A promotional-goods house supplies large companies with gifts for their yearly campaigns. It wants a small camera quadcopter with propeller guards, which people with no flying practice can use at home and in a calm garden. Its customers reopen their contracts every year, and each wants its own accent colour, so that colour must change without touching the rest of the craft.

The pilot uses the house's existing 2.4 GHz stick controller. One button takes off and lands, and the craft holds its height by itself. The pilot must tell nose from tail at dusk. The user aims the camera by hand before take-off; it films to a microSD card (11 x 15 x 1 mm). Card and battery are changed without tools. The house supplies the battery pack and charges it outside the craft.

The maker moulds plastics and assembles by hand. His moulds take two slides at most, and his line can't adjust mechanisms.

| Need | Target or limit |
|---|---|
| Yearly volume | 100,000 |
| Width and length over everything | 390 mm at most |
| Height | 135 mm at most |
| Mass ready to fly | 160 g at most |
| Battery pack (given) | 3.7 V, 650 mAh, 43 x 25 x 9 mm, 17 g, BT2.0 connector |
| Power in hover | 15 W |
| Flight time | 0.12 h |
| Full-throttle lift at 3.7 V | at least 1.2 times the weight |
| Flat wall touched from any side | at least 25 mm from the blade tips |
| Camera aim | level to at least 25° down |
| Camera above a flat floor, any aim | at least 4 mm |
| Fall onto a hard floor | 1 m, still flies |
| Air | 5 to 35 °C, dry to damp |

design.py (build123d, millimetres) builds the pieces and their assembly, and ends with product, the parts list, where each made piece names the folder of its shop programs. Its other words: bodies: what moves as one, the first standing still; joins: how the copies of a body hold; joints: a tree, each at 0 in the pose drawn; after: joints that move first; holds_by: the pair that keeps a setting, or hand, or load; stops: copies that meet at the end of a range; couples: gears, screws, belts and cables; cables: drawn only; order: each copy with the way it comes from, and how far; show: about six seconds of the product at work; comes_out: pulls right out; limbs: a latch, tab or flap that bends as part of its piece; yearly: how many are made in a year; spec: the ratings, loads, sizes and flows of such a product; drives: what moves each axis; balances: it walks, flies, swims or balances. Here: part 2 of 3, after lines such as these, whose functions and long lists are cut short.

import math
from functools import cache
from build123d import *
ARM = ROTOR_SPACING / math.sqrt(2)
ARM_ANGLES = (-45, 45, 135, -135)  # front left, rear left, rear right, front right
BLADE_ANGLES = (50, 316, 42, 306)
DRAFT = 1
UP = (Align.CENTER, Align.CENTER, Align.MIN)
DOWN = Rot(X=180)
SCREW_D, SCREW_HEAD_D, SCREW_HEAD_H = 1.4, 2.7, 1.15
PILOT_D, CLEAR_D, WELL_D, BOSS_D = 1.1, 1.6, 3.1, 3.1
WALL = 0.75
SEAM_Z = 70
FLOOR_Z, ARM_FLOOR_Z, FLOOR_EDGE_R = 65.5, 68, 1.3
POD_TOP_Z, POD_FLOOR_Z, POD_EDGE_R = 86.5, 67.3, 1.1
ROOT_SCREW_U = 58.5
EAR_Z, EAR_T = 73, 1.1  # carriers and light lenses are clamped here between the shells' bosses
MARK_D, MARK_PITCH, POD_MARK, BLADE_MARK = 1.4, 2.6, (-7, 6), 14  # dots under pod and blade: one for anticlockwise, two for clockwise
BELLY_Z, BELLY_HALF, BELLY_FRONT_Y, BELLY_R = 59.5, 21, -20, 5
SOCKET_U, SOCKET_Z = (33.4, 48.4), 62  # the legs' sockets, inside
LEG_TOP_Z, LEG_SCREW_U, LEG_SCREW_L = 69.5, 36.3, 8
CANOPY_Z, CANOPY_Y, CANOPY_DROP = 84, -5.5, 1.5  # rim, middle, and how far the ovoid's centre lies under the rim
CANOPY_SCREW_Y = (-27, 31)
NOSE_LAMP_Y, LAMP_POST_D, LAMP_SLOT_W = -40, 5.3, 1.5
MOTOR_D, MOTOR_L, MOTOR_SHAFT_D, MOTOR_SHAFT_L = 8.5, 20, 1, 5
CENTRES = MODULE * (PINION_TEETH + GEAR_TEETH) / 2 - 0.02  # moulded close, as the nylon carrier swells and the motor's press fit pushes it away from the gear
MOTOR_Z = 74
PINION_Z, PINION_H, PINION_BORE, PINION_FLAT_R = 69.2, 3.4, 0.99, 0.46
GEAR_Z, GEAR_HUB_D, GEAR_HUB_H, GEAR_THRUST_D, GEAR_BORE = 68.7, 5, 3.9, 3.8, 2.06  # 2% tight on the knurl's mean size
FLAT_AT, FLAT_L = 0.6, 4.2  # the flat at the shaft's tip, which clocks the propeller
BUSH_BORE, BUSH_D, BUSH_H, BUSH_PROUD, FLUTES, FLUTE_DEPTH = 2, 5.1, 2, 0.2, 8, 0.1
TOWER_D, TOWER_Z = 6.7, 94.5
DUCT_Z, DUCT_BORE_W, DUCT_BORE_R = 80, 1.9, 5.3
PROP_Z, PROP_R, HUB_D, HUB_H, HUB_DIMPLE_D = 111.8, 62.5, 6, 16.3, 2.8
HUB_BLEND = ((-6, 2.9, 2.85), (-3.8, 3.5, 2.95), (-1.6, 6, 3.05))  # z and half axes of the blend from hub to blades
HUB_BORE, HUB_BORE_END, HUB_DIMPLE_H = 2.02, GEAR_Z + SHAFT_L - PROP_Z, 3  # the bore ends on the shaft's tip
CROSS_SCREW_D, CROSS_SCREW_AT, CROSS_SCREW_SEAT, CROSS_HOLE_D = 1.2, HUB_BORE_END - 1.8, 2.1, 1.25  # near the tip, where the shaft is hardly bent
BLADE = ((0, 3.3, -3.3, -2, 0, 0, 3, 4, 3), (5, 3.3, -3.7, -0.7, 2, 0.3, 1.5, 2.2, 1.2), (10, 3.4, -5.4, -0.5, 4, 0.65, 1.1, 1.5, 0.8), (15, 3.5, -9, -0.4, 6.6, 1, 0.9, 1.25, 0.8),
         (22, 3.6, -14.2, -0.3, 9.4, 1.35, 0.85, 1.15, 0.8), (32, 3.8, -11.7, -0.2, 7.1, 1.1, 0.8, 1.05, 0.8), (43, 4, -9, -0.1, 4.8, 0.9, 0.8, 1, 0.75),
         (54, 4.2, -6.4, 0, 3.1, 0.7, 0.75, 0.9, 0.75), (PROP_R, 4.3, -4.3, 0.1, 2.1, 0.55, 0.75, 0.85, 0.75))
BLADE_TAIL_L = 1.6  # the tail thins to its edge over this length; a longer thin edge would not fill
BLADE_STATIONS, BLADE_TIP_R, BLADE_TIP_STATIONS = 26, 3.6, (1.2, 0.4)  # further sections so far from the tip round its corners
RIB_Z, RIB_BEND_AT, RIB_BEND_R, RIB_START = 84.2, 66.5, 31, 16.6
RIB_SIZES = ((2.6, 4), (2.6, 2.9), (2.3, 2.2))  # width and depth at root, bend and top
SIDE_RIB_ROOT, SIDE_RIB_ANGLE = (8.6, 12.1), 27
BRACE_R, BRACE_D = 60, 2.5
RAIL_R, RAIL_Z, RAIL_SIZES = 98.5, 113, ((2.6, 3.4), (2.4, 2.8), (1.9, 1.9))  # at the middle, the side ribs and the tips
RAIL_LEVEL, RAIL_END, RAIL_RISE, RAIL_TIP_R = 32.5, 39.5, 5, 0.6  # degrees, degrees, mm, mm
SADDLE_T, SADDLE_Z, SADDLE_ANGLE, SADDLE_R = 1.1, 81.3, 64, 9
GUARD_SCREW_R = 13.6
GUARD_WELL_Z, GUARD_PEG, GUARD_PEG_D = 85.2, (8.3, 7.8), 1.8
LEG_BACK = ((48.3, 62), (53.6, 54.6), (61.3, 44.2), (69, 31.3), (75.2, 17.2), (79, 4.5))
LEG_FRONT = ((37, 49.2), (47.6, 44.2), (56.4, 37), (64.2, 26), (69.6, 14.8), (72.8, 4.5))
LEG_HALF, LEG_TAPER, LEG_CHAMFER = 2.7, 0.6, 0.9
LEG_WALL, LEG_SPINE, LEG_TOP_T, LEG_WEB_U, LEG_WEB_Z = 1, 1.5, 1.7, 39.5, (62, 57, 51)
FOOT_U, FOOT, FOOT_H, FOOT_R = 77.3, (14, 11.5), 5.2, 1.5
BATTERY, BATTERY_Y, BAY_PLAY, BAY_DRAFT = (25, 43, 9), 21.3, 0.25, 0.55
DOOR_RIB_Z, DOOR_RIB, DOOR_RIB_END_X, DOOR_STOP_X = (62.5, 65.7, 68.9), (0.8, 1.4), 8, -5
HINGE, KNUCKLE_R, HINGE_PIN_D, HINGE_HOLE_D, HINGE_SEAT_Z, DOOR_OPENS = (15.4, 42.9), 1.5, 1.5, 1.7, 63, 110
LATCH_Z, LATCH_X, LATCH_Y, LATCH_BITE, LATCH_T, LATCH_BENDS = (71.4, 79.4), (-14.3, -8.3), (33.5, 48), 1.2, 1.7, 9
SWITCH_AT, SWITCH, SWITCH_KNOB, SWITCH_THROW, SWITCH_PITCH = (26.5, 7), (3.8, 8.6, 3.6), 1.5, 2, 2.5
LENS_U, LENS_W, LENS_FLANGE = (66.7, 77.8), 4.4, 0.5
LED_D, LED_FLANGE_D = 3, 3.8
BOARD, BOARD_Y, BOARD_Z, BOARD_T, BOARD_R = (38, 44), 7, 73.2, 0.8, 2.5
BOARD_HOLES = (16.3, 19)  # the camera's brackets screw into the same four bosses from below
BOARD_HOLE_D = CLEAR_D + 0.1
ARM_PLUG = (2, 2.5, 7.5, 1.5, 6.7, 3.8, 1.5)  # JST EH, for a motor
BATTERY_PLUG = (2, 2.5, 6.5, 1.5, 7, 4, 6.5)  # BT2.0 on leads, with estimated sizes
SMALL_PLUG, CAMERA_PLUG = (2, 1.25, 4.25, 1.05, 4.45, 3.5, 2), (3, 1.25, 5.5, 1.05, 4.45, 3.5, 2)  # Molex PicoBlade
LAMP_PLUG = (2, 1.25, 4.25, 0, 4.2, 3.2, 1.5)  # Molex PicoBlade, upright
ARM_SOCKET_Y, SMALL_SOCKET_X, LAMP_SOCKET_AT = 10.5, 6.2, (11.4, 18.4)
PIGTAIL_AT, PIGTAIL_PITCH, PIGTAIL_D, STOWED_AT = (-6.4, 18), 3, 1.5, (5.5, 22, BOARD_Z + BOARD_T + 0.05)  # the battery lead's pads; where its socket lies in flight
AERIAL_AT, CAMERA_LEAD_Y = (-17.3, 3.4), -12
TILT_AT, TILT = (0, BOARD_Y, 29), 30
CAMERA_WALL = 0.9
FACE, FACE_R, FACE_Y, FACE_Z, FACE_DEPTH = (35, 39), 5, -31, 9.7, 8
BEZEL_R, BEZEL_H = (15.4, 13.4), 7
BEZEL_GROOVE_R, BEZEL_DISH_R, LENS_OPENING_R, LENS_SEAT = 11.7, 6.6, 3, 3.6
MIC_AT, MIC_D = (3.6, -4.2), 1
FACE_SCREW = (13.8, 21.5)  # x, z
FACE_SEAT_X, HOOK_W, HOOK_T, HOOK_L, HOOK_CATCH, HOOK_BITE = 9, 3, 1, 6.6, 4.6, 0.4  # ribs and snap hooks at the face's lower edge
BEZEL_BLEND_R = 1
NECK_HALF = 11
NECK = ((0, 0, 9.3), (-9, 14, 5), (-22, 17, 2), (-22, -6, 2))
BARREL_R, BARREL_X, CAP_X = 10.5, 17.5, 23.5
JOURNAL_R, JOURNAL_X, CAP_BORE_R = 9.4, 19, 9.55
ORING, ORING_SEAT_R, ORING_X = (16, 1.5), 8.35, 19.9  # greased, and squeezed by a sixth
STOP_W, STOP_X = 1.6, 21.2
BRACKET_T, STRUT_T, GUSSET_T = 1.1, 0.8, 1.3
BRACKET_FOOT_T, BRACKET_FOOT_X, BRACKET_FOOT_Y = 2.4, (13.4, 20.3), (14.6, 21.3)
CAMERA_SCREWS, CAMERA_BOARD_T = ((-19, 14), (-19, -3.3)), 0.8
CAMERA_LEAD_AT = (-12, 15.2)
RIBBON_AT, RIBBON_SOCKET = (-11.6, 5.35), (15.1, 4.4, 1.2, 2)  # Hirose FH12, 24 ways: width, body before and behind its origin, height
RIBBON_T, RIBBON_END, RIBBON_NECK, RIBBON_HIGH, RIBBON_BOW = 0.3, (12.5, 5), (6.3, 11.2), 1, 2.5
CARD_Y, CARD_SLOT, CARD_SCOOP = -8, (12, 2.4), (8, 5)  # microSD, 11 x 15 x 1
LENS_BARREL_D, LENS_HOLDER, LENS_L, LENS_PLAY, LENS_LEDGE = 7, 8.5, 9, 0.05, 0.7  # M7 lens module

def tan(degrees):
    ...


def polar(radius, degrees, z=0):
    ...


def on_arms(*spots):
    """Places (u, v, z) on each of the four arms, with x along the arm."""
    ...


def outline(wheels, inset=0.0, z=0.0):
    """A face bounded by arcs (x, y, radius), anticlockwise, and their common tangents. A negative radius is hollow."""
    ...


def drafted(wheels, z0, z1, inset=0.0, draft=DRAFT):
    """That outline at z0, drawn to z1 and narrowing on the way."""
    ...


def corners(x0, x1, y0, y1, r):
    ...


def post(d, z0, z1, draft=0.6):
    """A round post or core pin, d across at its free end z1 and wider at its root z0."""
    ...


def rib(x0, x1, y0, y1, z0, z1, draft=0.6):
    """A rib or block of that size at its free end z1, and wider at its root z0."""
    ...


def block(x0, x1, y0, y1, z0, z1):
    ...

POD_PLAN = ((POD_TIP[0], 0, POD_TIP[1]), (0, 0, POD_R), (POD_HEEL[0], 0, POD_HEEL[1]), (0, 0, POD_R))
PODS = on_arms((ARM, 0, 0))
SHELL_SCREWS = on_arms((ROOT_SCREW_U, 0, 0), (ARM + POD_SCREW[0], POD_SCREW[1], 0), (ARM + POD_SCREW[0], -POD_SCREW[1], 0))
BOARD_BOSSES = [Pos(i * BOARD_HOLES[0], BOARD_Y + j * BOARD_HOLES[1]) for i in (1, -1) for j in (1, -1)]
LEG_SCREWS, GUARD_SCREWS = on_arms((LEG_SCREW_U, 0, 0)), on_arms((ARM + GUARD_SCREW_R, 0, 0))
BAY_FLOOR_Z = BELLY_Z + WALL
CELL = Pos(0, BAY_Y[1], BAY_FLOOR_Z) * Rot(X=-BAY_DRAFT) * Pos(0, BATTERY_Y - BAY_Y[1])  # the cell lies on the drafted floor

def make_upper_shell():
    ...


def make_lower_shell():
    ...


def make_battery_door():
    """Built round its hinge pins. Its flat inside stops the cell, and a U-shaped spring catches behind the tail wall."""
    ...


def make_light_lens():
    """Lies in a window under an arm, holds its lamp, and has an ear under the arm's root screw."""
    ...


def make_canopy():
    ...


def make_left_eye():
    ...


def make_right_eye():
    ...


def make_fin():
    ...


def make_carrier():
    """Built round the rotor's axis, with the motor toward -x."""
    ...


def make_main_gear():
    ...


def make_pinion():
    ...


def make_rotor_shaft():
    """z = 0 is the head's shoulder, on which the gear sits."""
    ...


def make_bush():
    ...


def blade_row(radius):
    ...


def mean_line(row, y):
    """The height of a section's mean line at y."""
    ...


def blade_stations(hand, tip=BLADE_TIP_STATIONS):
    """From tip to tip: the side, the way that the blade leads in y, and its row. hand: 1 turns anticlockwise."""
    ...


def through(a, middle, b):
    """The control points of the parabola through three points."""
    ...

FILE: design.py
def aerofoil(side, leads, row):
    """A cambered section with a round nose and a thin, rounded tail."""
    radius, lead, trail, *_, nose, thick, tail = row
    into = max(radius - PROP_R + BLADE_TIP_R - 0.05, 0)
    corner = BLADE_TIP_R - math.sqrt(BLADE_TIP_R ** 2 - into ** 2)
    caps = [min(0.7 * nose, 1), BLADE_TAIL_L * min(1, (lead - trail - 2 * corner) / 8, 0.8 / tail)]
    front, back = lead - corner - caps[0], trail + corner + caps[1]
    spots = [(front, nose), ((front + back) / 2, thick), (back, tail)]
    upper, lower = [through(*[Vector(side * radius, leads * y, mean_line(row, y) + way * t / 2) for y, t in spots][::-leads]) for way in (1, -1)]

    def cap(end, reach):
        beyond = [face[end] + (face[end] - face[1]) * (4 / 3 * reach / abs((face[end] - face[1]).Y)) for face in (upper, lower)]
        return Edge.make_bezier(upper[end], *beyond, lower[end])
    low_y, high_y = caps[::-leads]
    return Face(Wire([Edge.make_bezier(*upper), cap(2, high_y), Edge.make_bezier(*lower), cap(0, low_y)]))


def propeller(hand):
    sections = [aerofoil(*station) for station in blade_stations(hand)]
    with BuildPart() as bore:  # the flat in its end meets the shaft's, and so lines the cross holes up
        add(post(HUB_BORE, -HUB_H - 1, HUB_BORE_END, 0))
        with BuildSketch(Plane.YZ):
            flat, start = FLAT_AT + 0.03, HUB_BORE_END - FLAT_L + 0.2
            Polygon((flat, 0), (flat, start + 0.6), (HUB_BORE / 2 + 0.05, start), (HUB_BORE, start), (HUB_BORE, 0), align=None)
        extrude(amount=HUB_BORE, both=True, mode=Mode.SUBTRACT)
    with BuildPart() as prop:
        loft(sections)
        add(post(HUB_D - 0.3, BLADE[0][3], -HUB_H, 0.55))
        for z, *half_axes in HUB_BLEND:
            with BuildSketch(Plane.XY.offset(z)):
                Ellipse(*half_axes)
        loft()
        add(bore.part, mode=Mode.SUBTRACT)
        chamfer(prop.faces().sort_by(Axis.Z)[0].inner_wires()[0].edges(), 0.3)
        for radius in (BLADE_MARK + n * MARK_PITCH for n in range(1 if hand > 0 else 2)):  # its hand, under both blades for balance
            z = mean_line(blade_row(radius), 0)
            with Locations(*[(side * radius, 0) for side in (1, -1)]):
                add(post(MARK_D, z, z - 1.2, 5))
        add(post(HUB_DIMPLE_D, 2, -HUB_DIMPLE_H, DRAFT), mode=Mode.SUBTRACT)
        with Locations(Plane((0, 0, CROSS_SCREW_AT), x_dir=(1, 0, 0), z_dir=(0, 1, 0))):  # the cross screw grips in both walls
            add(post(2.5, HUB_D, CROSS_SCREW_SEAT, 0), mode=Mode.SUBTRACT)
            add(post(0.8 * CROSS_SCREW_D, HUB_D, -HUB_D, 0), mode=Mode.SUBTRACT)
    return prop.part


def make_ccw_propeller():
    return propeller(1)


def make_cw_propeller():
    return propeller(-1)


# ---------------------------------------------------------------- guard and leg

def rod(stations):
    """A rod through oval sections: (centre, heading, width, depth). The width lies level."""
    sections = []
    for centre, heading, width, depth in stations:
        across = Vector(0, 0, 1).cross(heading).normalized()
        round_one = Wire.make_circle(1, Plane.XY.rotated((0, 0, 90)))
        oval = round_one.transform_geometry(Matrix([[width / 2, 0, 0, 0], [0, depth / 2, 0, 0], [0, 0, 1, 0]]))
        sections.append(oval.moved(Plane(centre, x_dir=across, z_dir=heading).location))
    return Solid.make_loft(sections)


def between(sizes, k):
    """Sizes a share k of the way from the first row to the second."""
    return [a + (b - a) * k for a, b in zip(*sizes)]


def guard_rib(root, angle):
    """Level from the saddle outward, then bending up to the rail; all ribs lie on one bowl."""
    way, start = polar(1, angle), Vector(*root, 0)

    def at(radius, z):
        along = start.dot(way)
        return start + way * (math.sqrt(along ** 2 - start.length ** 2 + radius ** 2) - along) + Vector(0, 0, z)
    top = math.degrees(math.acos(1 - (RAIL_Z + 0.4 - RIB_Z) / RIB_BEND_R))
    stations = [(at(start.length + (RIB_BEND_AT - start.length) * k / 7, RIB_Z), way, *between(RIB_SIZES[:2], k / 7)) for k in range(7)]
    for k in range(9):
        turn = polar(1, top * k / 8)
        stations.append((at(RIB_BEND_AT + RIB_BEND_R * turn.Y, RIB_Z + RIB_BEND_R * (1 - turn.X)), way * turn.X + Vector(0, 0, turn.Y), *between(RIB_SIZES[1:], k / 8)))
    return rod(stations)


def rail_height(angle):
    return RAIL_Z + RAIL_RISE * (max(abs(angle) - RAIL_LEVEL, 0) / (RAIL_END - RAIL_LEVEL)) ** 2


def guard_rail():
    stations, count = [], 34
    for angle in (RAIL_END * (2 * k / count - 1) for k in range(count + 1)):
        heading = polar(RAIL_R, angle + 0.1, rail_height(angle + 0.1)) - polar(RAIL_R, angle - 0.1, rail_height(angle - 0.1))
        share = abs(angle) / RAIL_LEVEL
        sizes = between(RAIL_SIZES[:2], share ** 2) if share < 1 else between(RAIL_SIZES[1:], (abs(angle) - RAIL_LEVEL) / (RAIL_END - RAIL_LEVEL))
        stations.append((polar(RAIL_R, angle, rail_height(angle)), heading, *sizes))
    rail = rod(stations)
    return rail.fillet(RAIL_TIP_R, rail.faces().sort_by(SortBy.AREA)[:2].edges())


def saddle_room(inset):
    """The pod's top with a little play, as the guard's saddle lies on it."""
    return drafted(POD_PLAN, SADDLE_Z - 1, POD_TOP_Z - inset, (SADDLE_Z - 1 - SEAM_Z) * tan(DRAFT) - 0.1 + inset)


def make_guard():
    """Built round the rotor's axis, with x along the arm."""
    with BuildPart() as guard:
        add(saddle_room(-SADDLE_T))
        fillet(guard.faces().sort_by(Axis.Z)[-1].edges(), 0.9)
        with BuildSketch(Plane.XY.offset(SADDLE_Z)):
            Polygon((0, 0), polar(30, -SADDLE_ANGLE), (30, 0), polar(30, SADDLE_ANGLE), align=None)
            Circle(SADDLE_R, mode=Mode.SUBTRACT)
        extrude(amount=10, mode=Mode.INTERSECT)
        add(guard_rib((RIB_START, 0), 0))
        for side in (1, -1):
            add(guard_rib((SIDE_RIB_ROOT[0] - 2, side * (SIDE_RIB_ROOT[1] - 2 * tan(SIDE_RIB_ANGLE))), side * SIDE_RIB_ANGLE))
        add(saddle_room(0), mode=Mode.SUBTRACT)
        add(guard_rail())
        reach = SIDE_RIB_ANGLE + math.degrees(math.asin(Vector(SIDE_RIB_ROOT).cross(polar(-1, SIDE_RIB_ANGLE)).Z / BRACE_R))
        add(rod([(polar(BRACE_R, reach * k / 4, RIB_Z), polar(1, reach * k / 4 + 90), BRACE_D, BRACE_D) for k in range(-4, 5)]))
        with Locations((GUARD_SCREW_R, 0)):
            add(post(WELL_D + 1.4, POD_TOP_Z + 0.1, GUARD_WELL_Z, 0))
            add(post(WELL_D, POD_TOP_Z + 3, GUARD_WELL_Z + 0.9, 0), mode=Mode.SUBTRACT)
            add(post(CLEAR_D, POD_TOP_Z + 3, SADDLE_Z, 0), mode=Mode.SUBTRACT)
        with Locations(*[(GUARD_PEG[0], side * GUARD_PEG[1]) for side in (1, -1)]):
            add(post(GUARD_PEG_D, POD_TOP_Z + 0.1, POD_TOP_Z - 2, 0))
    return guard.part


def leg_wedge(inset):
    """The leg's thickness, which tapers outward for its draft."""
    inner, outer = LEG_HALF - inset + tan(LEG_TAPER) * SOCKET_U[0], LEG_HALF - inset - tan(LEG_TAPER) * (ARM - SOCKET_U[0])
    return Solid.extrude(Face(Wire.make_polygon([(0, -inner, -1), (ARM, -outer, -1), (ARM, outer, -1), (0, inner, -1)])), (0, 0, EAR_Z))


def leg_channel(inset):
    """The hollow that opens toward the craft's middle; inset: its wall as a share of the full one."""
    with BuildPart() as channel:
        with BuildSketch(Plane.XZ):
            with BuildLine():
                back = [(u - LEG_SPINE * inset, z - LEG_SPINE * inset * 0.7) for u, z in LEG_BACK[:-1]] + [(LEG_BACK[-1][0] - LEG_SPINE * inset - 0.8, FOOT_H + 2.5 * inset)]
                top = LEG_TOP_Z - LEG_TOP_T * inset
                Spline(back)
                Polyline(back[-1], (0, back[-1][1] - 1), (0, top + LEG_SCREW_U * tan(LEG_TAPER)), (back[0][0], top - (back[0][0] - LEG_SCREW_U) * tan(LEG_TAPER)), back[0])
            make_face()
        extrude(amount=5, both=True)
        add(leg_wedge(LEG_WALL * inset), mode=Mode.INTERSECT)
    return channel.part


def leg_webs():
    """These keep the channel from twisting, and leave the screwdriver its way."""
    with BuildPart() as webs:
        with Locations([Plane((0, 0, z), x_dir=(0, 1, 0), z_dir=(1, 0, 0)) for z in LEG_WEB_Z]):
            add(rib(-LEG_HALF, LEG_HALF, -0.35, 0.35, FOOT_U, LEG_WEB_U))
        add(leg_channel(0.8), mode=Mode.INTERSECT)
    return webs.part


def foot_plan(u0, u1, half, taper):
    """Six-sided, and widest where the mould parts."""
    side = [(u1 - FOOT_R, half - taper - FOOT_R), (FOOT_U, half - FOOT_R), (u0 + FOOT_R, half - taper - FOOT_R)]
    return [(u, v, FOOT_R) for u, v in side] + [(u, -v, FOOT_R) for u, v in reversed(side)]


SOLE = foot_plan(FOOT_U - FOOT[0] / 2, FOOT_U + FOOT[0] / 2, FOOT[1] / 2, 1.6)
ANKLE = foot_plan(LEG_FRONT[-1][0] - 0.9, LEG_BACK[-1][0] + 1.1, LEG_HALF + 0.4, 0.3)


def foot_hollow():
    return Solid.make_loft([outline(SOLE, 1.3, -0.1).outer_wire(), outline(ANKLE, 0.7, FOOT_H - 1.4).outer_wire()], ruled=True)


def make_leg():
    """Built in its arm's plane, with x from the craft's centre."""
    heel = SOCKET_U[0] + 0.1
    with BuildPart() as leg:
        with BuildSketch(Plane.XZ):
            with BuildLine():
                Spline(LEG_BACK)
                Spline(LEG_FRONT)
                Line(LEG_BACK[-1], LEG_FRONT[-1])
                Polyline(LEG_BACK[0], (LEG_BACK[0][0], LEG_TOP_Z), (heel, LEG_TOP_Z), (heel, SOCKET_Z - 3), LEG_FRONT[0])
            make_face()
        extrude(amount=5, both=True)
        add(leg_wedge(0), mode=Mode.INTERSECT)
        back = leg.faces().filter_by(lambda f: f.normal_at().X > 0.5)
        chamfer([e for e in back.edges() if abs(e.center().Y) > 1], LEG_CHAMFER)
        add(leg_channel(1), mode=Mode.SUBTRACT)
        add(leg_webs())
        loft([outline(SOLE, 0.5, 0), outline(SOLE, 0, 1), outline(ANKLE, 0, FOOT_H)], ruled=True)
        add(foot_hollow(), mode=Mode.SUBTRACT)
        with Locations((LEG_SCREW_U, 0)):
            add(post(CLEAR_D, LEG_TOP_Z + 1, LEG_TOP_Z - LEG_TOP_T - 0.5, 0), mode=Mode.SUBTRACT)
    return leg.part


# ---------------------------------------------------------------- camera

FACE_PLAN = corners(-FACE[0] / 2, FACE[0] / 2, -FACE[1] / 2, FACE[1] / 2, FACE_R)
FLANGE_Y = FACE_Y + FACE_DEPTH  # the back of the face
HOLDER_Y = (FACE_Y - LENS_SEAT + LENS_L / 2, FACE_Y - LENS_SEAT + LENS_L)  # front and back of the lens's square holder


def hook_window():
    """In the underside of the face's skirt."""
    return block(-HOOK_W - 0.3, HOOK_W + 0.3, -FACE[1], 1.5 - FACE[1] / 2, HOOK_CATCH - FACE_DEPTH - 0.05, HOOK_L - FACE_DEPTH)


def make_camera_face():
    """Built with the lens along +z, from the front of its plate."""
    w, (foot, top), groove, seat, bore = CAMERA_WALL, BEZEL_R, BEZEL_GROOVE_R, LENS_SEAT + 0.1, LENS_BARREL_D / 2 + 0.2
    with BuildPart() as face:
        add(drafted(FACE_PLAN, -FACE_DEPTH, 0, draft=2))
        fillet(face.faces().sort_by(Axis.Z)[-1].edges(), 0.8)
        add(drafted(FACE_PLAN, -FACE_DEPTH - 0.1, -w, w, draft=2), mode=Mode.SUBTRACT)
        Cylinder(foot - w, 2 * w + 1, mode=Mode.SUBTRACT)
        with BuildSketch(Plane.XZ) as bezel:
            Polygon((foot - w, -w), (foot + 0.9, -w), (foot + 0.9, 0), (foot, 0), (top + 0.1, BEZEL_H - 0.4), (top - 0.3, BEZEL_H), (groove + 0.35, BEZEL_H), (groove + 0.15, BEZEL_H - 0.4), (groove - 0.15, BEZEL_H - 0.4),
                    (groove - 0.35, BEZEL_H), (groove - 1.2, BEZEL_H), (BEZEL_DISH_R + 0.2, BEZEL_H - 1.2), (BEZEL_DISH_R, BEZEL_H - 2), (LENS_OPENING_R, seat + w), (LENS_OPENING_R, seat),
                    (bore, seat), (bore + 0.03, seat - 2.6), (bore + 0.4, seat - 3), (bore + w + 0.05, seat - 3), (bore + w + 0.1, seat + 0.1),
                    (BEZEL_DISH_R + 0.8, seat + 0.5), (BEZEL_DISH_R + 1, BEZEL_H - 2), (groove - 1, BEZEL_H - 1.3), (top - w + 0.3, BEZEL_H - 1.3), (foot - w, -0.1), align=None)
            fillet(bezel.vertices().sort_by_distance((foot, 0))[0], BEZEL_BLEND_R)
        revolve(axis=Axis.Z)
        with Locations(MIC_AT):
            add(post(MIC_D, BEZEL_H, seat - 1, 0), mode=Mode.SUBTRACT)
        for side in (1, -1):  # screw bosses
            with Locations((side * FACE_SCREW[0], FACE_SCREW[1] - FACE_Z)):
                add(post(BOSS_D, -w / 2, 1.1 - FACE_DEPTH))
                add(rib(*sorted((0, side * (FACE[0] / 2 - FACE_SCREW[0] - 0.6))), -0.35, 0.35, -w / 2, 1.6 - FACE_DEPTH))
                add(post(PILOT_D, -FACE_DEPTH, -1.5, 0), mode=Mode.SUBTRACT)
            with Locations((side * FACE_SEAT_X, -FACE[1] / 2)):  # the flange's lower edge bears on these
                add(rib(-0.45, 0.45, 0.6, 3.6, -w / 2, 1.2 - FACE_DEPTH))
        add(hook_window(), mode=Mode.SUBTRACT)
    return face.part


@cache
def camera_hull(inset):
    """Neck, barrel and spigot of the camera's left half, with the tilt axis along z; x and y stand for the product's y and z."""
    past = 1 if inset else 0
    end = CAP_X - CAMERA_WALL - 0.3 + past
    with BuildPart() as hull:
        add(drafted(NECK, -past, NECK_HALF - inset, inset - past * tan(DRAFT)))
        with BuildSketch(Plane.XZ):
            Polygon((0, -past), (BARREL_R + 0.2 - inset, -past), (BARREL_R - inset, BARREL_X - inset), (JOURNAL_R + 0.02 - inset, BARREL_X - inset), (JOURNAL_R - inset, JOURNAL_X - inset),
                    (ORING_SEAT_R - inset, JOURNAL_X - inset), (ORING_SEAT_R - 0.06 - 1.1 * inset, end), (0, end), align=None)
        revolve(axis=Axis.Z)
    return hull.part


def lens_pocket(wall=0.0):
    """Half of the square pocket that holds and clocks the lens module."""
    half = LENS_HOLDER / 2 + LENS_PLAY + wall
    return rib(HOLDER_Y[0] - LENS_PLAY - wall, FLANGE_Y - 0.6 if wall else HOLDER_Y[1] + LENS_PLAY, FACE_Z - half, FACE_Z + half, 0 if wall else -1, half)


def lens_ways():
    """For the barrel ahead of the pocket, and the ribbon behind it."""
    half = LENS_HOLDER / 2 - LENS_LEDGE
    return [Plane((HOLDER_Y[0], FACE_Z, 0), z_dir=(-1, 0, 0)) * post(LENS_BARREL_D + 0.3, -0.5, 2, 0), rib(HOLDER_Y[1] - 0.5, FLANGE_Y + 1, FACE_Z - half, FACE_Z + half, -1, half)]


def seam_notches():
    """Ways through the left half for the lead's plug, the memory card and a finger nail."""
    (x, y), half = CAMERA_LEAD_AT, CAMERA_PLUG[2] / 2 + 0.3
    return [rib(x - half, x + half, y + 2, y + 7, -1, CAMERA_BOARD_T / 2 + CAMERA_PLUG[5] + 0.3),
            block(CARD_Y - CARD_SLOT[0] / 2, CARD_Y + CARD_SLOT[0] / 2, -BARREL_R - 1, -6.5, -1, CARD_SLOT[1]),
            rib(CARD_Y - CARD_SCOOP[0] / 2, CARD_Y + CARD_SCOOP[0] / 2, -BARREL_R - 1, -6.5, -1, CARD_SCOOP[1])]


def camera_half(left):
    """Built like camera_hull; the right half is mirrored in its seam."""
    w, board = CAMERA_WALL, CAMERA_BOARD_T / 2
    with BuildPart() as flange:  # closes the back of the face
        with BuildSketch(Plane.XZ):
            Polygon((FLANGE_Y - 1.25, 0), (FLANGE_Y + 0.05, 0), (FLANGE_Y - 0.1, FACE[0] / 2), (FLANGE_Y - 1.08, FACE[0] / 2), align=None)
        extrude(amount=FACE[1], both=True)
        with BuildSketch(Plane((FLANGE_Y, FACE_Z, 0), x_dir=(0, 0, 1), z_dir=(-1, 0, 0))):
            add(outline(FACE_PLAN, w + 0.2))
            with Locations((FACE_SCREW[0] + 5, FACE_SCREW[1] - FACE_Z)):
                SlotCenterToCenter(10, CLEAR_D, mode=Mode.SUBTRACT)
        extrude(amount=3, both=True, mode=Mode.INTERSECT)
    with BuildPart() as half:
        add(camera_hull(0))
        add([flange.part, lens_pocket(w + 0.2)])
        add([camera_hull(w + 0.1), lens_pocket(), *lens_ways()], mode=Mode.SUBTRACT)
        with BuildSketch(Plane((FLANGE_Y, FACE_Z - FACE[1] / 2 + w + 0.25, 0))):  # this hook snaps into the face's skirt
            barb = -HOOK_BITE - 0.1
            Polygon((-0.5, 0), (-0.5, HOOK_T + 0.3), (-HOOK_L, HOOK_T), (-HOOK_L, 0.25), (-HOOK_CATCH - 0.3, barb), (-HOOK_CATCH, barb), (-HOOK_CATCH, 0), align=None)
        extrude(amount=HOOK_W, dir=(0, 0, 1))
        with Locations(*CAMERA_SCREWS):  # these bosses also clamp the board
            if left:
                add(post(BOSS_D, NECK_HALF - w / 2, board))
                add(post(PILOT_D - 0.05, -1, board + 5), mode=Mode.SUBTRACT)
            else:
                add(post(WELL_D + 2 * w, NECK_HALF - w / 2, board))
                add(post(WELL_D, NECK_HALF + 1, board + 1), mode=Mode.SUBTRACT)
                add(post(CLEAR_D, -1, NECK_HALF, 0), mode=Mode.SUBTRACT)
        # The bracket's rib runs in this notch, which ends the tilt both ways
        with BuildSketch(Plane.XY.offset(STOP_X - 0.2)):
            Polygon((0, 0), polar(BARREL_R, 90 - TILT), (0, BARREL_R), align=None)
            for turn in (0, -TILT):
                Rectangle(STOP_W + 0.1, BARREL_R, rotation=turn, align=(Align.CENTER, Align.MIN))
        extrude(amount=3, mode=Mode.SUBTRACT)
        if left:
            add(seam_notches(), mode=Mode.SUBTRACT)
        else:
            mirror(about=Plane.XY, mode=Mode.REPLACE)
    return half.part


def make_left_camera_half():
    return camera_half(True)


def make_right_camera_half():
    return camera_half(False)

def make_camera_bracket():
    """Built like camera_hull: a round cap on two struts, whose feet are screwed under the belly."""
    start, top = BARREL_X + 0.2, BELLY_Z - TILT_AT[2]
    middle, knee = start + BRACKET_T / 2, Vector(BOARD_HOLES[1] - 2.5, top - 0.8)
    with BuildPart() as strut:  # along y: a deep web inside, and a gusset from the cap outside
        add(rib(-STRUT_T / 2, STRUT_T / 2, BARREL_R + 0.5, knee.length, middle, NECK_HALF + 0.5))
        add(rib(-GUSSET_T / 2, GUSSET_T / 2, BARREL_R - 0.7, knee.length, middle, CAP_X - 1))
        with BuildSketch(Plane.YZ):
            Polygon((0, NECK_HALF), (BARREL_R, NECK_HALF), (knee.length + 1, BRACKET_FOOT_X[0] + 0.4), (knee.length + 1, BRACKET_FOOT_X[1] - 0.5), (BARREL_R, CAP_X - 1.2), (0, CAP_X - 1.2), align=None)
        extrude(amount=GUSSET_T, both=True, mode=Mode.INTERSECT)
    with BuildPart() as bracket:
        add(post(2 * BARREL_R - 0.1, start, CAP_X, DRAFT))
        fillet(bracket.faces().sort_by(Axis.Z)[-1].edges(), 0.8)
        with BuildSketch(Plane.XY.offset(start)):
            Polygon((-6, 6), (6, 6), (knee.X + 1.5, top - 0.5), (-knee.X - 1.5, top - 0.5), align=None)
            Polygon((-3.5, BARREL_R + 1), (3.5, BARREL_R + 1), (knee.X - 2.5, top), (2.5 - knee.X, top), align=None, mode=Mode.SUBTRACT)
        extrude(amount=BRACKET_T)
        for side in (1, -1):
            add(strut.part.rotate(Axis.Z, side * math.degrees(math.atan2(knee.X, knee.Y))))
            for end in BRACKET_FOOT_X:
                slim = abs(end - middle) * tan(0.6)  # the feet are thickest where the mould parts
                y0, y1 = sorted(side * y for y in BRACKET_FOOT_Y)
                add(rib(y0 + slim, y1 - slim, top - BRACKET_FOOT_T + slim, top - slim, middle, end))
            with Locations(Plane((side * BOARD_HOLES[1], top, BOARD_HOLES[0]), z_dir=(0, 1, 0))):
                add(post(CLEAR_D, 1, -BRACKET_FOOT_T - 0.1, 0), mode=Mode.SUBTRACT)
        add(post(2 * CAP_BORE_R, start - 1, CAP_X - CAMERA_WALL), mode=Mode.SUBTRACT)
        add(block(-STOP_W / 2, STOP_W / 2, ORING_SEAT_R - 1.6, CAP_BORE_R + 0.3, STOP_X, CAP_X - CAMERA_WALL + 0.1))
        with PolarLocations(0, 8, start_angle=22.5):  # these keep the friction ring on its seat
            add(block(ORING_SEAT_R + 0.3, CAP_BORE_R + 0.3, -0.5, 0.5, ORING_X + 1, CAP_X - CAMERA_WALL + 0.1))
    return bracket.part


def make_camera_board():
    with BuildPart() as board:
        with BuildSketch():
            add(outline(NECK, CAMERA_WALL + 0.5))
            with Locations(*CAMERA_SCREWS):
                Circle(BOARD_HOLE_D / 2, mode=Mode.SUBTRACT)
        extrude(amount=CAMERA_BOARD_T, dir=(0, 0, 1))
    return board.part


def make_flight_board():
    with BuildPart() as board:
        with BuildSketch():
            RectangleRounded(*BOARD, BOARD_R)
            with GridLocations(2 * BOARD_HOLES[0], 2 * BOARD_HOLES[1], 2, 2):
                Circle(BOARD_HOLE_D / 2, mode=Mode.SUBTRACT)
        extrude(amount=BOARD_T)
    return board.part


# ---------------------------------------------------------------- bought parts

def make_screw(d, length):
    """Pan head, cross recess, thread-forming."""
    head, high = SCREW_HEAD_D * d / SCREW_D / 2, SCREW_HEAD_H * d / SCREW_D
    with BuildPart() as screw:
        with BuildSketch(Plane.XZ):
            Polygon((0, -length), (0.09 * d, -length), (d / 2, 0.8 * d - length), (d / 2, 0), (head, 0), (head, 0.6 * high), (0.7 * head, high), (0, high), align=None)
        revolve(axis=Axis.Z)
        with BuildSketch(Plane.XY.offset(high)):
            Rectangle(head, 0.25 * head)
            Rectangle(0.25 * head, head)
        extrude(amount=-0.6 * high, mode=Mode.SUBTRACT)
    return screw.part


def make_motor_case():
    """8520 coreless motor; its front face is z = 0, and its shaft points down."""
    with BuildPart() as case:
        Cylinder(MOTOR_D / 2, MOTOR_L, align=UP)
        chamfer(case.edges().filter_by(GeomType.CIRCLE), 0.25)
        Cylinder(MOTOR_SHAFT_D / 2 + 0.02, MOTOR_L - 2, align=UP, mode=Mode.SUBTRACT)
    return case.part


def make_motor_rotor():
    with BuildPart() as rotor:
        add(post(MOTOR_SHAFT_D, -MOTOR_SHAFT_L, MOTOR_L - 2.05, 0))
    return rotor.part


def make_battery():
    with BuildPart() as cell:
        Box(*BATTERY, align=UP)
        fillet(cell.edges().filter_by(Axis.Y), 1.5)
    return cell.part


def make_led():
    with BuildPart() as led:
        Cylinder(LED_D / 2, 5.16, align=UP)
        fillet(led.faces().sort_by(Axis.Z)[-1].edges(), 1.35)
        Cylinder(LED_FLANGE_D / 2, 1, align=UP)
        with GridLocations(2.5, 0, 2, 1):
            add(block(-0.25, 0.25, -0.25, 0.25, -4, 0))
    return led.part


def make_switch_body():
    """SS12D00 slide switch; the knob's side is z = 0."""
    with BuildPart() as body:
        Box(*SWITCH, align=UP)
        Box(SWITCH_KNOB + 0.1, SWITCH_KNOB + SWITCH_THROW, 1.5, align=UP, mode=Mode.SUBTRACT)
        with GridLocations(0, SWITCH_PITCH, 1, 3):
            add(block(-0.25, 0.25, -0.15, 0.15, SWITCH[2], SWITCH[2] + 2.5))
    return body.part


def make_switch_knob():
    with BuildPart() as knob:
        add(block(-SWITCH_KNOB / 2, SWITCH_KNOB / 2, -SWITCH_KNOB / 2, SWITCH_KNOB / 2, -3, 1.45))
    return knob.part


def make_socket(poles, pitch, width, behind, before, height, grip):
    """Its pins lie in a row along y, and its mouth faces +x. A header's legs, clipped to 1.2 under the board, are left off"""
    with BuildPart() as socket:
        add(block(-behind, before, -width / 2, width / 2, 0, height))
        add(block(0.3 * before, before + 1, 0.5 - width / 2, width / 2 - 0.5, 0.5, height - 0.5), mode=Mode.SUBTRACT)
        add(block(0.3 * before, before + 1, -pitch / 2, pitch / 2, 1, height + 1), mode=Mode.SUBTRACT)  # keyway
    return socket.part


def make_plug(poles, pitch, width, behind, before, height, grip):
    with BuildPart() as plug:
        add(block(0.3 * before, before + grip, 0.5 - width / 2, width / 2 - 0.5, 0.5, height - 0.5))
        add(block(0.3 * before, before + grip, 0.05 - pitch / 2, pitch / 2 - 0.05, 1, height))  # key
    return plug.part


def make_lens_module():
    """M7 lens in its square holder on an OV2640 sensor, with its ribbon; z = 0 is the barrel's front."""
    x, mouth = -CAMERA_BOARD_T / 2 - RIBBON_HIGH, FACE_Y - LENS_SEAT - RIBBON_AT[0] + RIBBON_SOCKET[1]
    tip, middle = mouth - 3, RIBBON_AT[1] - FACE_Z
    stiff = tip + RIBBON_END[1]
    with BuildPart() as ribbon:  # its bow lets the end be drawn out of the socket
        with BuildSketch(Plane.XZ):
            with BuildLine():
                for side in (1, -1):
                    way = [(x + side * RIBBON_T / 2 - bow, z) for bow, z in ((0, 0.1 - LENS_L), (0.2, -LENS_L - 1.2), (RIBBON_BOW, (stiff - LENS_L) / 2 - 0.7), (0, stiff))]
                    Spline(way, tangents=((0, -1), (0, -1)))
                    Polyline(way[-1], (way[-1][0], tip), (x, tip))
                    Line(way[0], (x, way[0][1]))
            make_face()
        extrude(amount=2 * LENS_HOLDER, both=True)
        with BuildSketch(Plane.YZ):
            (low, high), half = [z - FACE_Z for z in RIBBON_NECK], RIBBON_END[0] / 2
            Polygon((low, 0), (low, stiff + 1.5), (middle - half, stiff - 0.6), (middle - half, tip - 1), (middle + half, tip - 1), (middle + half, stiff - 0.9), (high, stiff - 0.4), (high, 0), align=None)
        extrude(amount=LENS_HOLDER, both=True, mode=Mode.INTERSECT)
    with BuildPart() as module:
        add(post(LENS_BARREL_D, -LENS_L / 2, 0, 0))
        add(block(-LENS_HOLDER / 2, LENS_HOLDER / 2, -LENS_HOLDER / 2, LENS_HOLDER / 2, -LENS_L, -LENS_L / 2))
        add(post(4.4, -0.6, 1, 0), mode=Mode.SUBTRACT)
        add(ribbon.part)
    return module.part


def make_ribbon_socket():
    """Its mouth faces +x, and its lid is shut."""
    width, before, behind, height = RIBBON_SOCKET
    with BuildPart() as socket:
        add(block(-behind, before, -width / 2, width / 2, 0, height))
        add(block(before - 3, before + 1, -RIBBON_END[0] / 2, RIBBON_END[0] / 2, RIBBON_HIGH - RIBBON_T / 2, RIBBON_HIGH + RIBBON_T / 2), mode=Mode.SUBTRACT)
    return socket.part


def make_lens_glass():
    with BuildPart() as glass:
        add(post(4.4, -0.6, 0.6, 0))
        fillet(glass.faces().sort_by(Axis.Z)[-1].edges(), 1.0)
    return glass.part


def make_oring():
    with BuildPart() as ring:  # as stretched on its seat
        Torus(ORING_SEAT_R + ORING[1] / 2, ORING[1] / 2)
    return ring.part


# ---------------------------------------------------------------- assembly

CAMERA = Pos(*TILT_AT) * Plane.YZ.location  # the frame of camera_hull
FACE_PLACE = Pos(*TILT_AT) * Pos(0, FACE_Y, FACE_Z) * Plane.XZ.location
BRACKETS = [Pos(*TILT_AT) * Rot(Z=turn) * Plane.YZ.location for turn in (0, 180)]
ROTORS = [Pos(pod.position) * Rot(Z=angle) for pod, angle in zip(PODS, BLADE_ANGLES)]
BOARD_TOP = Pos(0, BOARD_Y, BOARD_Z + BOARD_T)
# Sockets in the board's own coordinates: x, y of the pins' middle, and the way the mouth faces
ARM_SOCKETS = [(i * (BOARD[0] / 2 - ARM_PLUG[4]), j * ARM_SOCKET_Y, 90 - 90 * i) for i, j in ((1, -1), (1, 1), (-1, 1), (-1, -1))]
LAMP_SOCKETS = [(i * LAMP_SOCKET_AT[0], j * LAMP_SOCKET_AT[1]) for i, j in ((1, -1), (1, 1), (-1, 1), (-1, -1))]
LAMP_INLETS = [BOARD_TOP * Pos(*spot) * Rot(Y=-90) * Pos(Z=-LAMP_PLUG[5] / 2) for spot in LAMP_SOCKETS]
PIGTAIL_PADS = [(PIGTAIL_AT[0] + side * PIGTAIL_PITCH / 2, PIGTAIL_AT[1]) for side in (-1, 1)]  # minus, plus
STOWED = Pos(*STOWED_AT) * Rot(X=-BAY_DRAFT) * Rot(Z=90)  # the battery's connector, tucked in over the board's rear edge
RIBBON_INLET = CAMERA * Pos(*RIBBON_AT, -CAMERA_BOARD_T / 2) * Rot(Y=180)
SWITCH_SOCKET, CAMERA_SOCKET, NOSE_SOCKET = [(k * SMALL_SOCKET_X, SMALL_PLUG[4] - BOARD[1] / 2, -90) for k in (1, 0, -1)]
CAMERA_INLET = CAMERA * Pos(*CAMERA_LEAD_AT, CAMERA_BOARD_T / 2) * Rot(Z=90)


def on_board(*sockets):
    return [BOARD_TOP * Pos(x, y) * Rot(Z=turn) for x, y, turn in sockets]


if __name__ == "__main__":
    carrier, gear, pinion, shaft, bush = make_carrier(), make_main_gear(), make_pinion(), make_rotor_shaft(), make_bush()
    ccw, cw, guard, leg, lens, bracket = make_ccw_propeller(), make_cw_propeller(), make_guard(), make_leg(), make_light_lens(), make_camera_bracket()
    motor_case, motor_rotor, led, oring = make_motor_case(), make_motor_rotor(), make_led(), make_oring()
    long_screw, short_screw, hub_screw = make_screw(SCREW_D, 6), make_screw(SCREW_D, 5), make_screw(CROSS_SCREW_D, 5)
    arm_socket, arm_plug, small_socket, small_plug = make_socket(*ARM_PLUG), make_plug(*ARM_PLUG), make_socket(*SMALL_PLUG), make_plug(*SMALL_PLUG)
    camera_socket, camera_plug, lamp_socket, lamp_plug = make_socket(*CAMERA_PLUG), make_plug(*CAMERA_PLUG), make_socket(*LAMP_PLUG), make_plug(*LAMP_PLUG)
    leg_screw = make_screw(SCREW_D, LEG_SCREW_L)
    assembly = Compound(children=[
        Location() * make_lower_shell(),  # Lower shell-1
        Location() * make_upper_shell(),  # Upper shell-1
        Location() * make_canopy(),  # Canopy-1
        Location() * make_left_eye(),  # Left eye-1
        Location() * make_right_eye(),  # Right eye-1
        Location() * make_fin(),  # Fin-1
        Pos(*HINGE) * make_battery_door(),  # Battery door-1
        CELL * make_battery(),  # Battery-1
        *[pod * carrier for pod in PODS],  # Carrier
        *[pod * Pos(Z=z) * bush for pod in PODS for z in (EAR_Z - BUSH_PROUD, TOWER_Z + BUSH_PROUD - BUSH_H)],  # Bush
        *[pod * Pos(-CENTRES, 0, MOTOR_Z) * motor_case for pod in PODS[0::2]],  # Motor case
        *[pod * Pos(-CENTRES, 0, MOTOR_Z) * motor_rotor for pod in PODS[0::2]],  # Motor rotor
        *[pod * Pos(-CENTRES, 0, MOTOR_Z) * motor_case for pod in PODS[1::2]],  # CW motor case
        *[pod * Pos(-CENTRES, 0, MOTOR_Z) * motor_rotor for pod in PODS[1::2]],  # CW motor rotor
        *[pod * Pos(-CENTRES, 0, PINION_Z) * pinion for pod in PODS],  # Pinion
        *[pod * Pos(Z=GEAR_Z) * gear for pod in PODS],  # Main gear
        *[rotor * Pos(Z=GEAR_Z) * shaft for rotor in ROTORS],  # Rotor shaft
        *[rotor * Pos(Z=PROP_Z) * ccw for rotor in ROTORS[0::2]],  # CCW propeller
        *[rotor * Pos(Z=PROP_Z) * cw for rotor in ROTORS[1::2]],  # CW propeller
        *[rotor * Pos(0, CROSS_SCREW_SEAT, PROP_Z + CROSS_SCREW_AT) * Rot(X=-90) * hub_screw for rotor in ROTORS],  # Hub screw
        *[pod * guard for pod in PODS],  # Guard
        *[place * leg for place in on_arms((0, 0, 0))],  # Leg
        *[place * lens for place in on_arms((LENS_U[0], 0, 0))],  # Light lens
        *[place * DOWN * led for place in on_arms((LENS_U[0], 0, EAR_Z + EAR_T + 1))],  # Arm lamp
        Pos(0, NOSE_LAMP_Y, CANOPY_Z - WALL - 1) * led,  # Nose lamp-1
        Pos(*SWITCH_AT, FLOOR_Z + WALL) * make_switch_body(),  # Switch body-1
        Pos(SWITCH_AT[0], SWITCH_AT[1] - SWITCH_THROW / 2, FLOOR_Z + WALL) * make_switch_knob(),  # Switch knob-1
        Pos(0, BOARD_Y, BOARD_Z) * make_flight_board(),  # Flight board-1
        *[place * arm_socket for place in on_board(*ARM_SOCKETS)],  # Arm socket
        *[place * arm_plug for place in on_board(*ARM_SOCKETS)],  # Arm plug
        *[place * small_socket for place in on_board(SWITCH_SOCKET, NOSE_SOCKET)],  # Small socket
        *[place * small_plug for place in on_board(SWITCH_SOCKET, NOSE_SOCKET)],  # Small plug
        *[place * camera_socket for place in (*on_board(CAMERA_SOCKET), CAMERA_INLET)],  # Camera socket
        *[place * camera_plug for place in (*on_board(CAMERA_SOCKET), CAMERA_INLET)],  # Camera plug
        *[place * lamp_socket for place in LAMP_INLETS],  # Lamp socket
        *[place * lamp_plug for place in LAMP_INLETS],  # Lamp plug
        STOWED * make_socket(*BATTERY_PLUG),  # Battery socket-1
        STOWED * make_plug(*BATTERY_PLUG),  # Battery plug-1
        RIBBON_INLET * make_ribbon_socket(),  # Ribbon socket-1
        CAMERA * make_left_camera_half(),  # Left camera half-1
        CAMERA * make_right_camera_half(),  # Right camera half-1
        CAMERA * Pos(Z=-CAMERA_BOARD_T / 2) * make_camera_board(),  # Camera board-1
        FACE_PLACE * make_camera_face(),  # Camera face-1
        FACE_PLACE * Pos(Z=LENS_SEAT) * make_lens_module(),  # Lens module-1
        FACE_PLACE * Pos(Z=LENS_SEAT) * make_lens_glass(),  # Lens glass-1
        *[place * bracket for place in BRACKETS],  # Camera bracket
        *[place * Pos(Z=ORING_X) * oring for place in BRACKETS],  # Friction ring
        *[place * Pos(Z=EAR_Z - 1) * DOWN * long_screw for place in SHELL_SCREWS],  # Shell screw
        *[CAMERA * Pos(*spot, -CAMERA_BOARD_T / 2 - 1) * DOWN * long_screw for spot in CAMERA_SCREWS],  # Camera screw
        *[FACE_PLACE * Pos(side * FACE_SCREW[0], FACE_SCREW[1] - FACE_Z, 0.05 - FACE_DEPTH) * DOWN * short_screw for side in (1, -1)],  # Face screw
        *[place * Pos(Z=BOARD_Z + BOARD_T) * short_screw for place in BOARD_BOSSES],  # Board screw
        *[place * Pos(Z=BELLY_Z - BRACKET_FOOT_T) * DOWN * long_screw for place in BOARD_BOSSES],  # Bracket screw
        *[Pos(0, y, CANOPY_Z - WALL) * DOWN * short_screw for y in CANOPY_SCREW_Y],  # Canopy screw
        *[place * Pos(Z=LEG_TOP_Z - LEG_TOP_T) * DOWN * leg_screw for place in LEG_SCREWS],  # Leg screw
        *[place * Pos(Z=GUARD_WELL_Z + 0.9) * short_screw for place in GUARD_SCREWS],  # Guard screw
    ])


# ---------------------------------------------------------------- product

CORNERS = ("front left", "rear left", "rear right", "front right")
FOUR = (1, 2, 3, 4)
PROPELLERS = ("CCW propeller-1", "CW propeller-1", "CCW propeller-2", "CW propeller-2")
MOTORS = [(f"{hand} case-{k}", f"{hand} rotor-{k}") for k in (1, 2) for hand in ("Motor", "CW motor")]
BLACK = "#2c2c2e plastic"


def copies(name, *numbers):
    return [f"{name}-{k}" for k in numbers]


def made(folder, material, finish=BLACK):
    return {"folder": folder, "material": material, "finish": finish}


def bought(name, material, finish, grams):
    return {"bought": name, "material": material, "finish": finish, "grams": grams}


def screw(d, length):
    return {"bought": f"TAPPING {d}x{length}", "finish": "blackened steel"}


def put(names, way, travel):
    return {"put": [names] if isinstance(names, str) else names, "from": list(way), "travel": travel}


def way_of(place, local):
    return [round(v, 4) for v in (place * Pos(*local)).position - place.position]


def lead(d, colour, body, place, points):
    """A wire through points in a place's coordinates."""
    spots = [(place * Pos(*p)).position for p in points]
    ways = [(b - a).normalized() for a, b in zip(spots[:1] + spots[:-1], spots[1:] + spots[-1:])]
    bodies = body if isinstance(body, list) else [body] * len(spots)
    return {"d": d, "finish": f"{colour} plastic", "through": [[b, [round(v, 2) for v in p], [round(v, 3) for v in w]] for b, p, w in zip(bodies, spots, ways)]}


def from_plug(place, sizes, pole, reach=3):
    """The first two points of the wire that leaves a plug at that pole."""
    poles, pitch, _, _, before, height, grip = sizes
    return [tuple((place * Pos(before + grip + out, (pole - (poles - 1) / 2) * pitch, height / 2)).position) for out in (0, reach)]


def arm_wires(k):
    """An arm's motor pair and lamp pair, each from a plug of its own, on opposite sides of the hollow arm."""
    arm, waist, wires = Rot(Z=ARM_ANGLES[k]), (-1) ** k, []
    plug, lamp_plug, high = arm.inverse() * on_board(ARM_SOCKETS[k])[0], arm.inverse() * LAMP_INLETS[k], BOARD_Z + BOARD_T + ARM_PLUG[5] / 2
    duct, end = ARM - CENTRES - MOTOR_D / 2 - 0.5, MOTOR_Z + MOTOR_L
    for pole, side, colour in zip((0, 1), (-1, 1), (("black", "white"), ("blue", "red"))[k % 2]):
        v = side * 0.47
        wires.append(lead(0.9, colour, "frame", arm, [
            *from_plug(plug, ARM_PLUG, pole, 2), (LEG_SCREW_U, waist * 6.3 + v, high + 0.6), (46, waist * 5 + v, high), (ROOT_SCREW_U, waist * 4.2 + v, high), (LENS_U[0] + 3, waist * 3.4 + v, high),
            (duct - 8, v, high), (duct - 3, v, high + 0.2), (duct - 0.4, v, DUCT_Z - 2.2), (duct, v, DUCT_Z), (duct, v, DUCT_Z + 2), (duct, v, end - 2), (duct, v, end + 0.2),
            (duct + 2.7, v, end + 2.9), (duct + 5.4, v, end)]))
    for pole, side, colour in zip((0, 1), (-1, 1), ("yellow", "grey")):
        (u, v, z), _ = start = from_plug(lamp_plug, LAMP_PLUG, pole, 0.6)
        wires.append(lead(0.6, colour, "frame", arm, [
            *start, (u + 2.5, v, z + 2.4), (LEG_SCREW_U, side * 0.4 - waist * 4.5, high + 4), (46, side * 0.4 - waist * 3.4, high + 2.6), (ROOT_SCREW_U, side * 0.4 - waist * 3, high + 2),
            (LENS_U[0] - 3.5, side * 0.4 - waist * 2, high + 2.6), (LENS_U[0] + side * 1.25, -waist * 0.3, EAR_Z + EAR_T + 4.6)]))
    return wires


def battery_wires():
    """The board's 55 mm lead lies in a loop under the canopy. It follows the cell out of the doorway, so that the two are plugged together outside."""
    here, top, high, bend, loop = Location(), BOARD_Z + BOARD_T, STOWED_AT[2] + BATTERY_PLUG[5] / 2, 3 * PIGTAIL_D, BOARD_Y - 2
    wires = []
    for pole, colour in enumerate(("black", "red")):
        x, y = PIGTAIL_PADS[pole][0], BOARD_Y + PIGTAIL_PADS[pole][1]
        (end_x, end_y, _), _ = mouth = from_plug(STOWED, BATTERY_PLUG, pole, 1)
        middle, r, back = (x + end_x) / 2, (end_x - x) / 2, STOWED_AT[1] - BATTERY_PLUG[3]
        wires.append(lead(PIGTAIL_D, colour, "frame", here, [
            (x, y, top), (x, y - 0.1, top + 0.8), (x, y - 0.3 * bend, top + 0.7 * bend), (x, y - bend, top + bend), (x, y - bend - 3, top + bend),
            *[(middle + polar(r, turn).X, loop + polar(r, turn).Y, high + 2) for turn in range(180, 361, 45)], (end_x, back - 9, high + 1.2), (end_x, back - 3, high + 0.2), (end_x, back, high)]))
        r, tab_x, cell_top = bend + 2.1 * (1 - pole), DOOR_STOP_X + 0.5, BAY_FLOOR_Z + BATTERY[2]
        wires.append(lead(PIGTAIL_D, colour, "battery", here, [
            *mouth, (end_x - 0.3 * r, end_y + 0.75 * r, high - 0.2), (end_x - r, end_y + r, high - 0.6), (tab_x + 1.2, end_y + r, high - 2.4), (tab_x, end_y + r, cell_top + 1.5), (tab_x, end_y + r, cell_top)]))
    return wires


def body_wires():
    here, top, (x, y) = Location(), BOARD_Z + BOARD_T, AERIAL_AT
    nose, switch, camera = on_board(NOSE_SOCKET, SWITCH_SOCKET, CAMERA_SOCKET)
    wires = [lead(0.7, "black", "frame", BOARD_TOP, [(x, y, 0), (x, y, 2.5), (x + 0.5, y - 4, 6), (x + 0.5, y - 14, 6), (x + 3, y - 26, 5)])]  # the aerial, a quarter wave
    for pole, side, colour in zip((0, 1), (1, -1), ("red", "black")):
        pin = SWITCH_AT[1] + pole * SWITCH_PITCH  # the middle pin and the rear one: the knob slides back for on
        wires.append(lead(0.6, colour, "frame", here, [
            *from_plug(nose, SMALL_PLUG, pole), (-8 - side * 0.5, -26, top - 1), (-2.5 - side * 0.4, -31.5, top - 1), (-side * 0.35, NOSE_LAMP_Y + 4, top), (-side * 0.35, NOSE_LAMP_Y + 1.2, top + 1.2),
            (-side * 1.1, NOSE_LAMP_Y, CANOPY_Z - WALL - 4.8)]))
        wires.append(lead(0.6, colour, "frame", here, [*from_plug(switch, SMALL_PLUG, pole, 2), (14, -22 + side * 0.6, top), (22 + side * 0.5, -15, top - 1.5), (23 + side * 0.5, 0, top - 2),
                                                        (24 + side * 0.4, pin - 1.4, top - 1.9), (SWITCH_AT[0], pin, FLOOR_Z + WALL + SWITCH[2] + 2.2)]))
    for pole, colour in enumerate(("red", "black", "yellow")):  # a loop under the belly gives the tilt its slack
        x, loop = pole - 1, BELLY_Z - 3.5 - (pole - 1) * 0.8
        wires.append(lead(0.7, colour, ["frame"] * 9 + ["camera"] * 2, here, [
            *from_plug(camera, CAMERA_PLUG, pole, 2), (x, -22, SEAM_Z + 1.5), (x, -18, FLOOR_Z + 2), (x, CAMERA_LEAD_Y - 1, BAY_FLOOR_Z + 2), (x, CAMERA_LEAD_Y, BELLY_Z - 0.8),
            (-5, CAMERA_LEAD_Y + 1.5, loop), (-8, CAMERA_LEAD_Y + 5.5, loop), (-3.5, CAMERA_LEAD_Y + 8.5, loop), *from_plug(CAMERA_INLET, CAMERA_PLUG, pole, 2.5)[::-1]]))
    return wires


def drive_steps(k):
    """The finished drive is carried by its shaft's tip, so that the carrier hangs on the gear's hub."""
    carrier, bushes = f"Carrier-{k}", copies("Bush", 2 * k - 1, 2 * k)
    return [{"group": f"motor {k}", "steps": [{"put": list(MOTORS[k - 1])}, put(f"Pinion-{k}", BELOW, 8)]},
            {"group": f"spindle {k}", "steps": [{"put": [f"Rotor shaft-{k}"]}, put(f"Main gear-{k}", ABOVE, 45)]},
            {"group": f"drive {k}", "steps": [{"put": [carrier]}, put(bushes[0], BELOW, 6), put(bushes[1], ABOVE, 6), put(f"@motor {k}", BELOW, 26), put(f"@spindle {k}", BELOW, 42)]}]


ABOVE, BELOW, AHEAD, BEHIND, LEFT, RIGHT = (0, 0, 1), (0, 0, -1), (0, -1, 0), (0, 1, 0), (1, 0, 0), (-1, 0, 0)
# Brushes are laid for one direction, named as seen on the shaft's end; each motor turns a propeller of the same hand
MOTOR = "coreless motor 8520, 3.7 V 2 A, 38000 rpm at 1.2 mN m, anticlockwise, white and black leads"
CW_MOTOR = "coreless motor 8520, 3.7 V 2 A, 38000 rpm at 1.2 mN m, clockwise, red and blue leads"
LENS_MODULE = "camera module OV2640, 1280 x 720, with M7 lens and 24-way ribbon"
PLUGS = [*[(f"Arm plug-{k}", f"Arm socket-{k}", place) for k, place in zip(FOUR, on_board(*ARM_SOCKETS))], *[(f"Lamp plug-{k}", f"Lamp socket-{k}", place) for k, place in zip(FOUR, LAMP_INLETS)],
         *zip(("Small plug-1", "Small plug-2", "Camera plug-1"), ("Small socket-1", "Small socket-2", "Camera socket-1"), on_board(SWITCH_SOCKET, NOSE_SOCKET, CAMERA_SOCKET))]
LATCH_ROOT = (LATCH_X[0] + 2.2, LATCH_Y[0] + 1, sum(LATCH_Z) / 2)
OUT_OF_BAY = way_of(CELL, BEHIND)

product = {
    "name": "Camera quadcopter with propeller guards",
    "yearly": 100000,
    "pieces": {
        "Lower shell": made("lower_shell", "PP"),
        "Upper shell": made("upper_shell", "PP"),
        "Canopy": made("canopy", "ABS"),
        "Left eye": made("left_eye", "PC", "#ff8a1e plastic"),
        "Right eye": made("right_eye", "PC", "#ff8a1e plastic"),
        "Fin": made("fin", "ABS", "#ffa850 plastic"),
        "Battery door": made("battery_door", "PP"),
        "Carrier": made("carrier", "PA6"),
        "Bush": made("bush", "sintered bronze", "bronze"),
        "Pinion": made("pinion", "PA6", "white plastic"),
        "Main gear": made("main_gear", "acetal (POM)", "white plastic"),
        "Rotor shaft": made("rotor_shaft", "bolt steel 23MnB4", "steel"),
        "CCW propeller": made("ccw_propeller", "PP", "#48484a plastic"),
        "CW propeller": made("cw_propeller", "PP", "#48484a plastic"),
        "Guard": made("guard", "PP"),
        "Leg": made("leg", "PP"),
        "Light lens": made("light_lens", "PC", "clear"),
        "Flight board": made("flight_board", "FR4", "green plastic"),
        "Left camera half": made("left_camera_half", "ABS"),
        "Right camera half": made("right_camera_half", "ABS"),
        "Camera face": made("camera_face", "ABS", "#3c3c3e plastic"),
        "Camera bracket": made("camera_bracket", "ABS"),
        "Camera board": made("camera_board", "FR4", "black plastic"),
        "Motor case": bought(MOTOR, "steel", "nickel", 4.85),
        "Motor rotor": bought(MOTOR, "steel", "steel", 0.15),
        "CW motor case": bought(CW_MOTOR, "steel", "nickel", 4.85),
        "CW motor rotor": bought(CW_MOTOR, "steel", "steel", 0.15),
        "Battery": bought("lithium-ion polymer battery 3.7 V 650 mAh 20 C, with protection board and thermistor", "aluminium", "silver", 17),
        "Arm lamp": {"bought": "LED 3", "finish": "clear"},
        "Nose lamp": {"bought": "LED 3", "finish": "clear"},
        "Switch body": bought("slide switch SS12D00, 0.3 A", "steel", "steel", 0.2),
        "Switch knob": bought("slide switch SS12D00, 0.3 A", "PA6", "black plastic", 0.02),
        "Arm socket": bought("connector JST EH, 2 poles, 3 A", "PA6", "white plastic", 0.15),
        "Arm plug": bought("connector JST EH, 2 poles, 3 A", "PA6", "white plastic", 0.12),
        "Lamp socket": bought("connector Molex PicoBlade, upright, 2 poles, 1 A", "PA6", "white plastic", 0.05),
        "Lamp plug": bought("connector Molex PicoBlade, upright, 2 poles, 1 A", "PA6", "white plastic", 0.04),
        "Ribbon socket": bought("connector Hirose FH12-24S, flip lock, 24 ways", "PA6", "white plastic", 0.2),
        "Small socket": bought("connector Molex PicoBlade, 2 poles, 1 A", "PA6", "white plastic", 0.05),
        "Small plug": bought("connector Molex PicoBlade, 2 poles, 1 A", "PA6", "white plastic", 0.04),
        "Camera socket": bought("connector Molex PicoBlade, 3 poles, 1 A", "PA6", "white plastic", 0.07),
        "Camera plug": bought("connector Molex PicoBlade, 3 poles, 1 A", "PA6", "white plastic", 0.05),
        "Battery socket": bought("battery connector BT2.0, 2 poles, 9 A", "PA6", "white plastic", 0.2),
        "Battery plug": bought("battery connector BT2.0, 2 poles, 9 A", "PA6", "white plastic", 0.15),
        "Lens module": bought(LENS_MODULE, "PC", "black plastic", 0.7),
        "Lens glass": bought(LENS_MODULE, "glass", "#5f86b0 plastic", 0.04),
        "Friction ring": {"bought": f"ORING {ORING[0]}x{ORING[1]}"},
        "Hub screw": screw(CROSS_SCREW_D, 5),
        "Leg screw": screw(SCREW_D, LEG_SCREW_L),
        **{f"{name} screw": screw(SCREW_D, 6) for name in ("Shell", "Camera", "Bracket")},
        **{f"{name} screw": screw(SCREW_D, 5) for name in ("Face", "Board", "Canopy", "Guard")},
    },
    "bodies": {
        "frame": ["Lower shell-1", "Upper shell-1"],
        **{f"{corner} rotor": [f"Rotor shaft-{k}", f"Main gear-{k}", prop, f"Hub screw-{k}"] for k, corner, prop in zip(FOUR, CORNERS, PROPELLERS)},
        **{f"{corner} motor": [rotor, f"Pinion-{k}"] for k, corner, (_, rotor) in zip(FOUR, CORNERS, MOTORS)},
        "camera": ["Left camera half-1", "Right camera half-1", "Camera face-1", "Camera board-1", "Lens module-1", "Lens glass-1",
                   *copies("Camera screw", 1, 2), *copies("Face screw", 1, 2), *copies("Friction ring", 1, 2), "Camera socket-2", "Camera plug-2", "Ribbon socket-1"],
        "door": ["Battery door-1"],
        "battery": ["Battery-1", "Battery plug-1"],
        "knob": ["Switch knob-1"],
    },
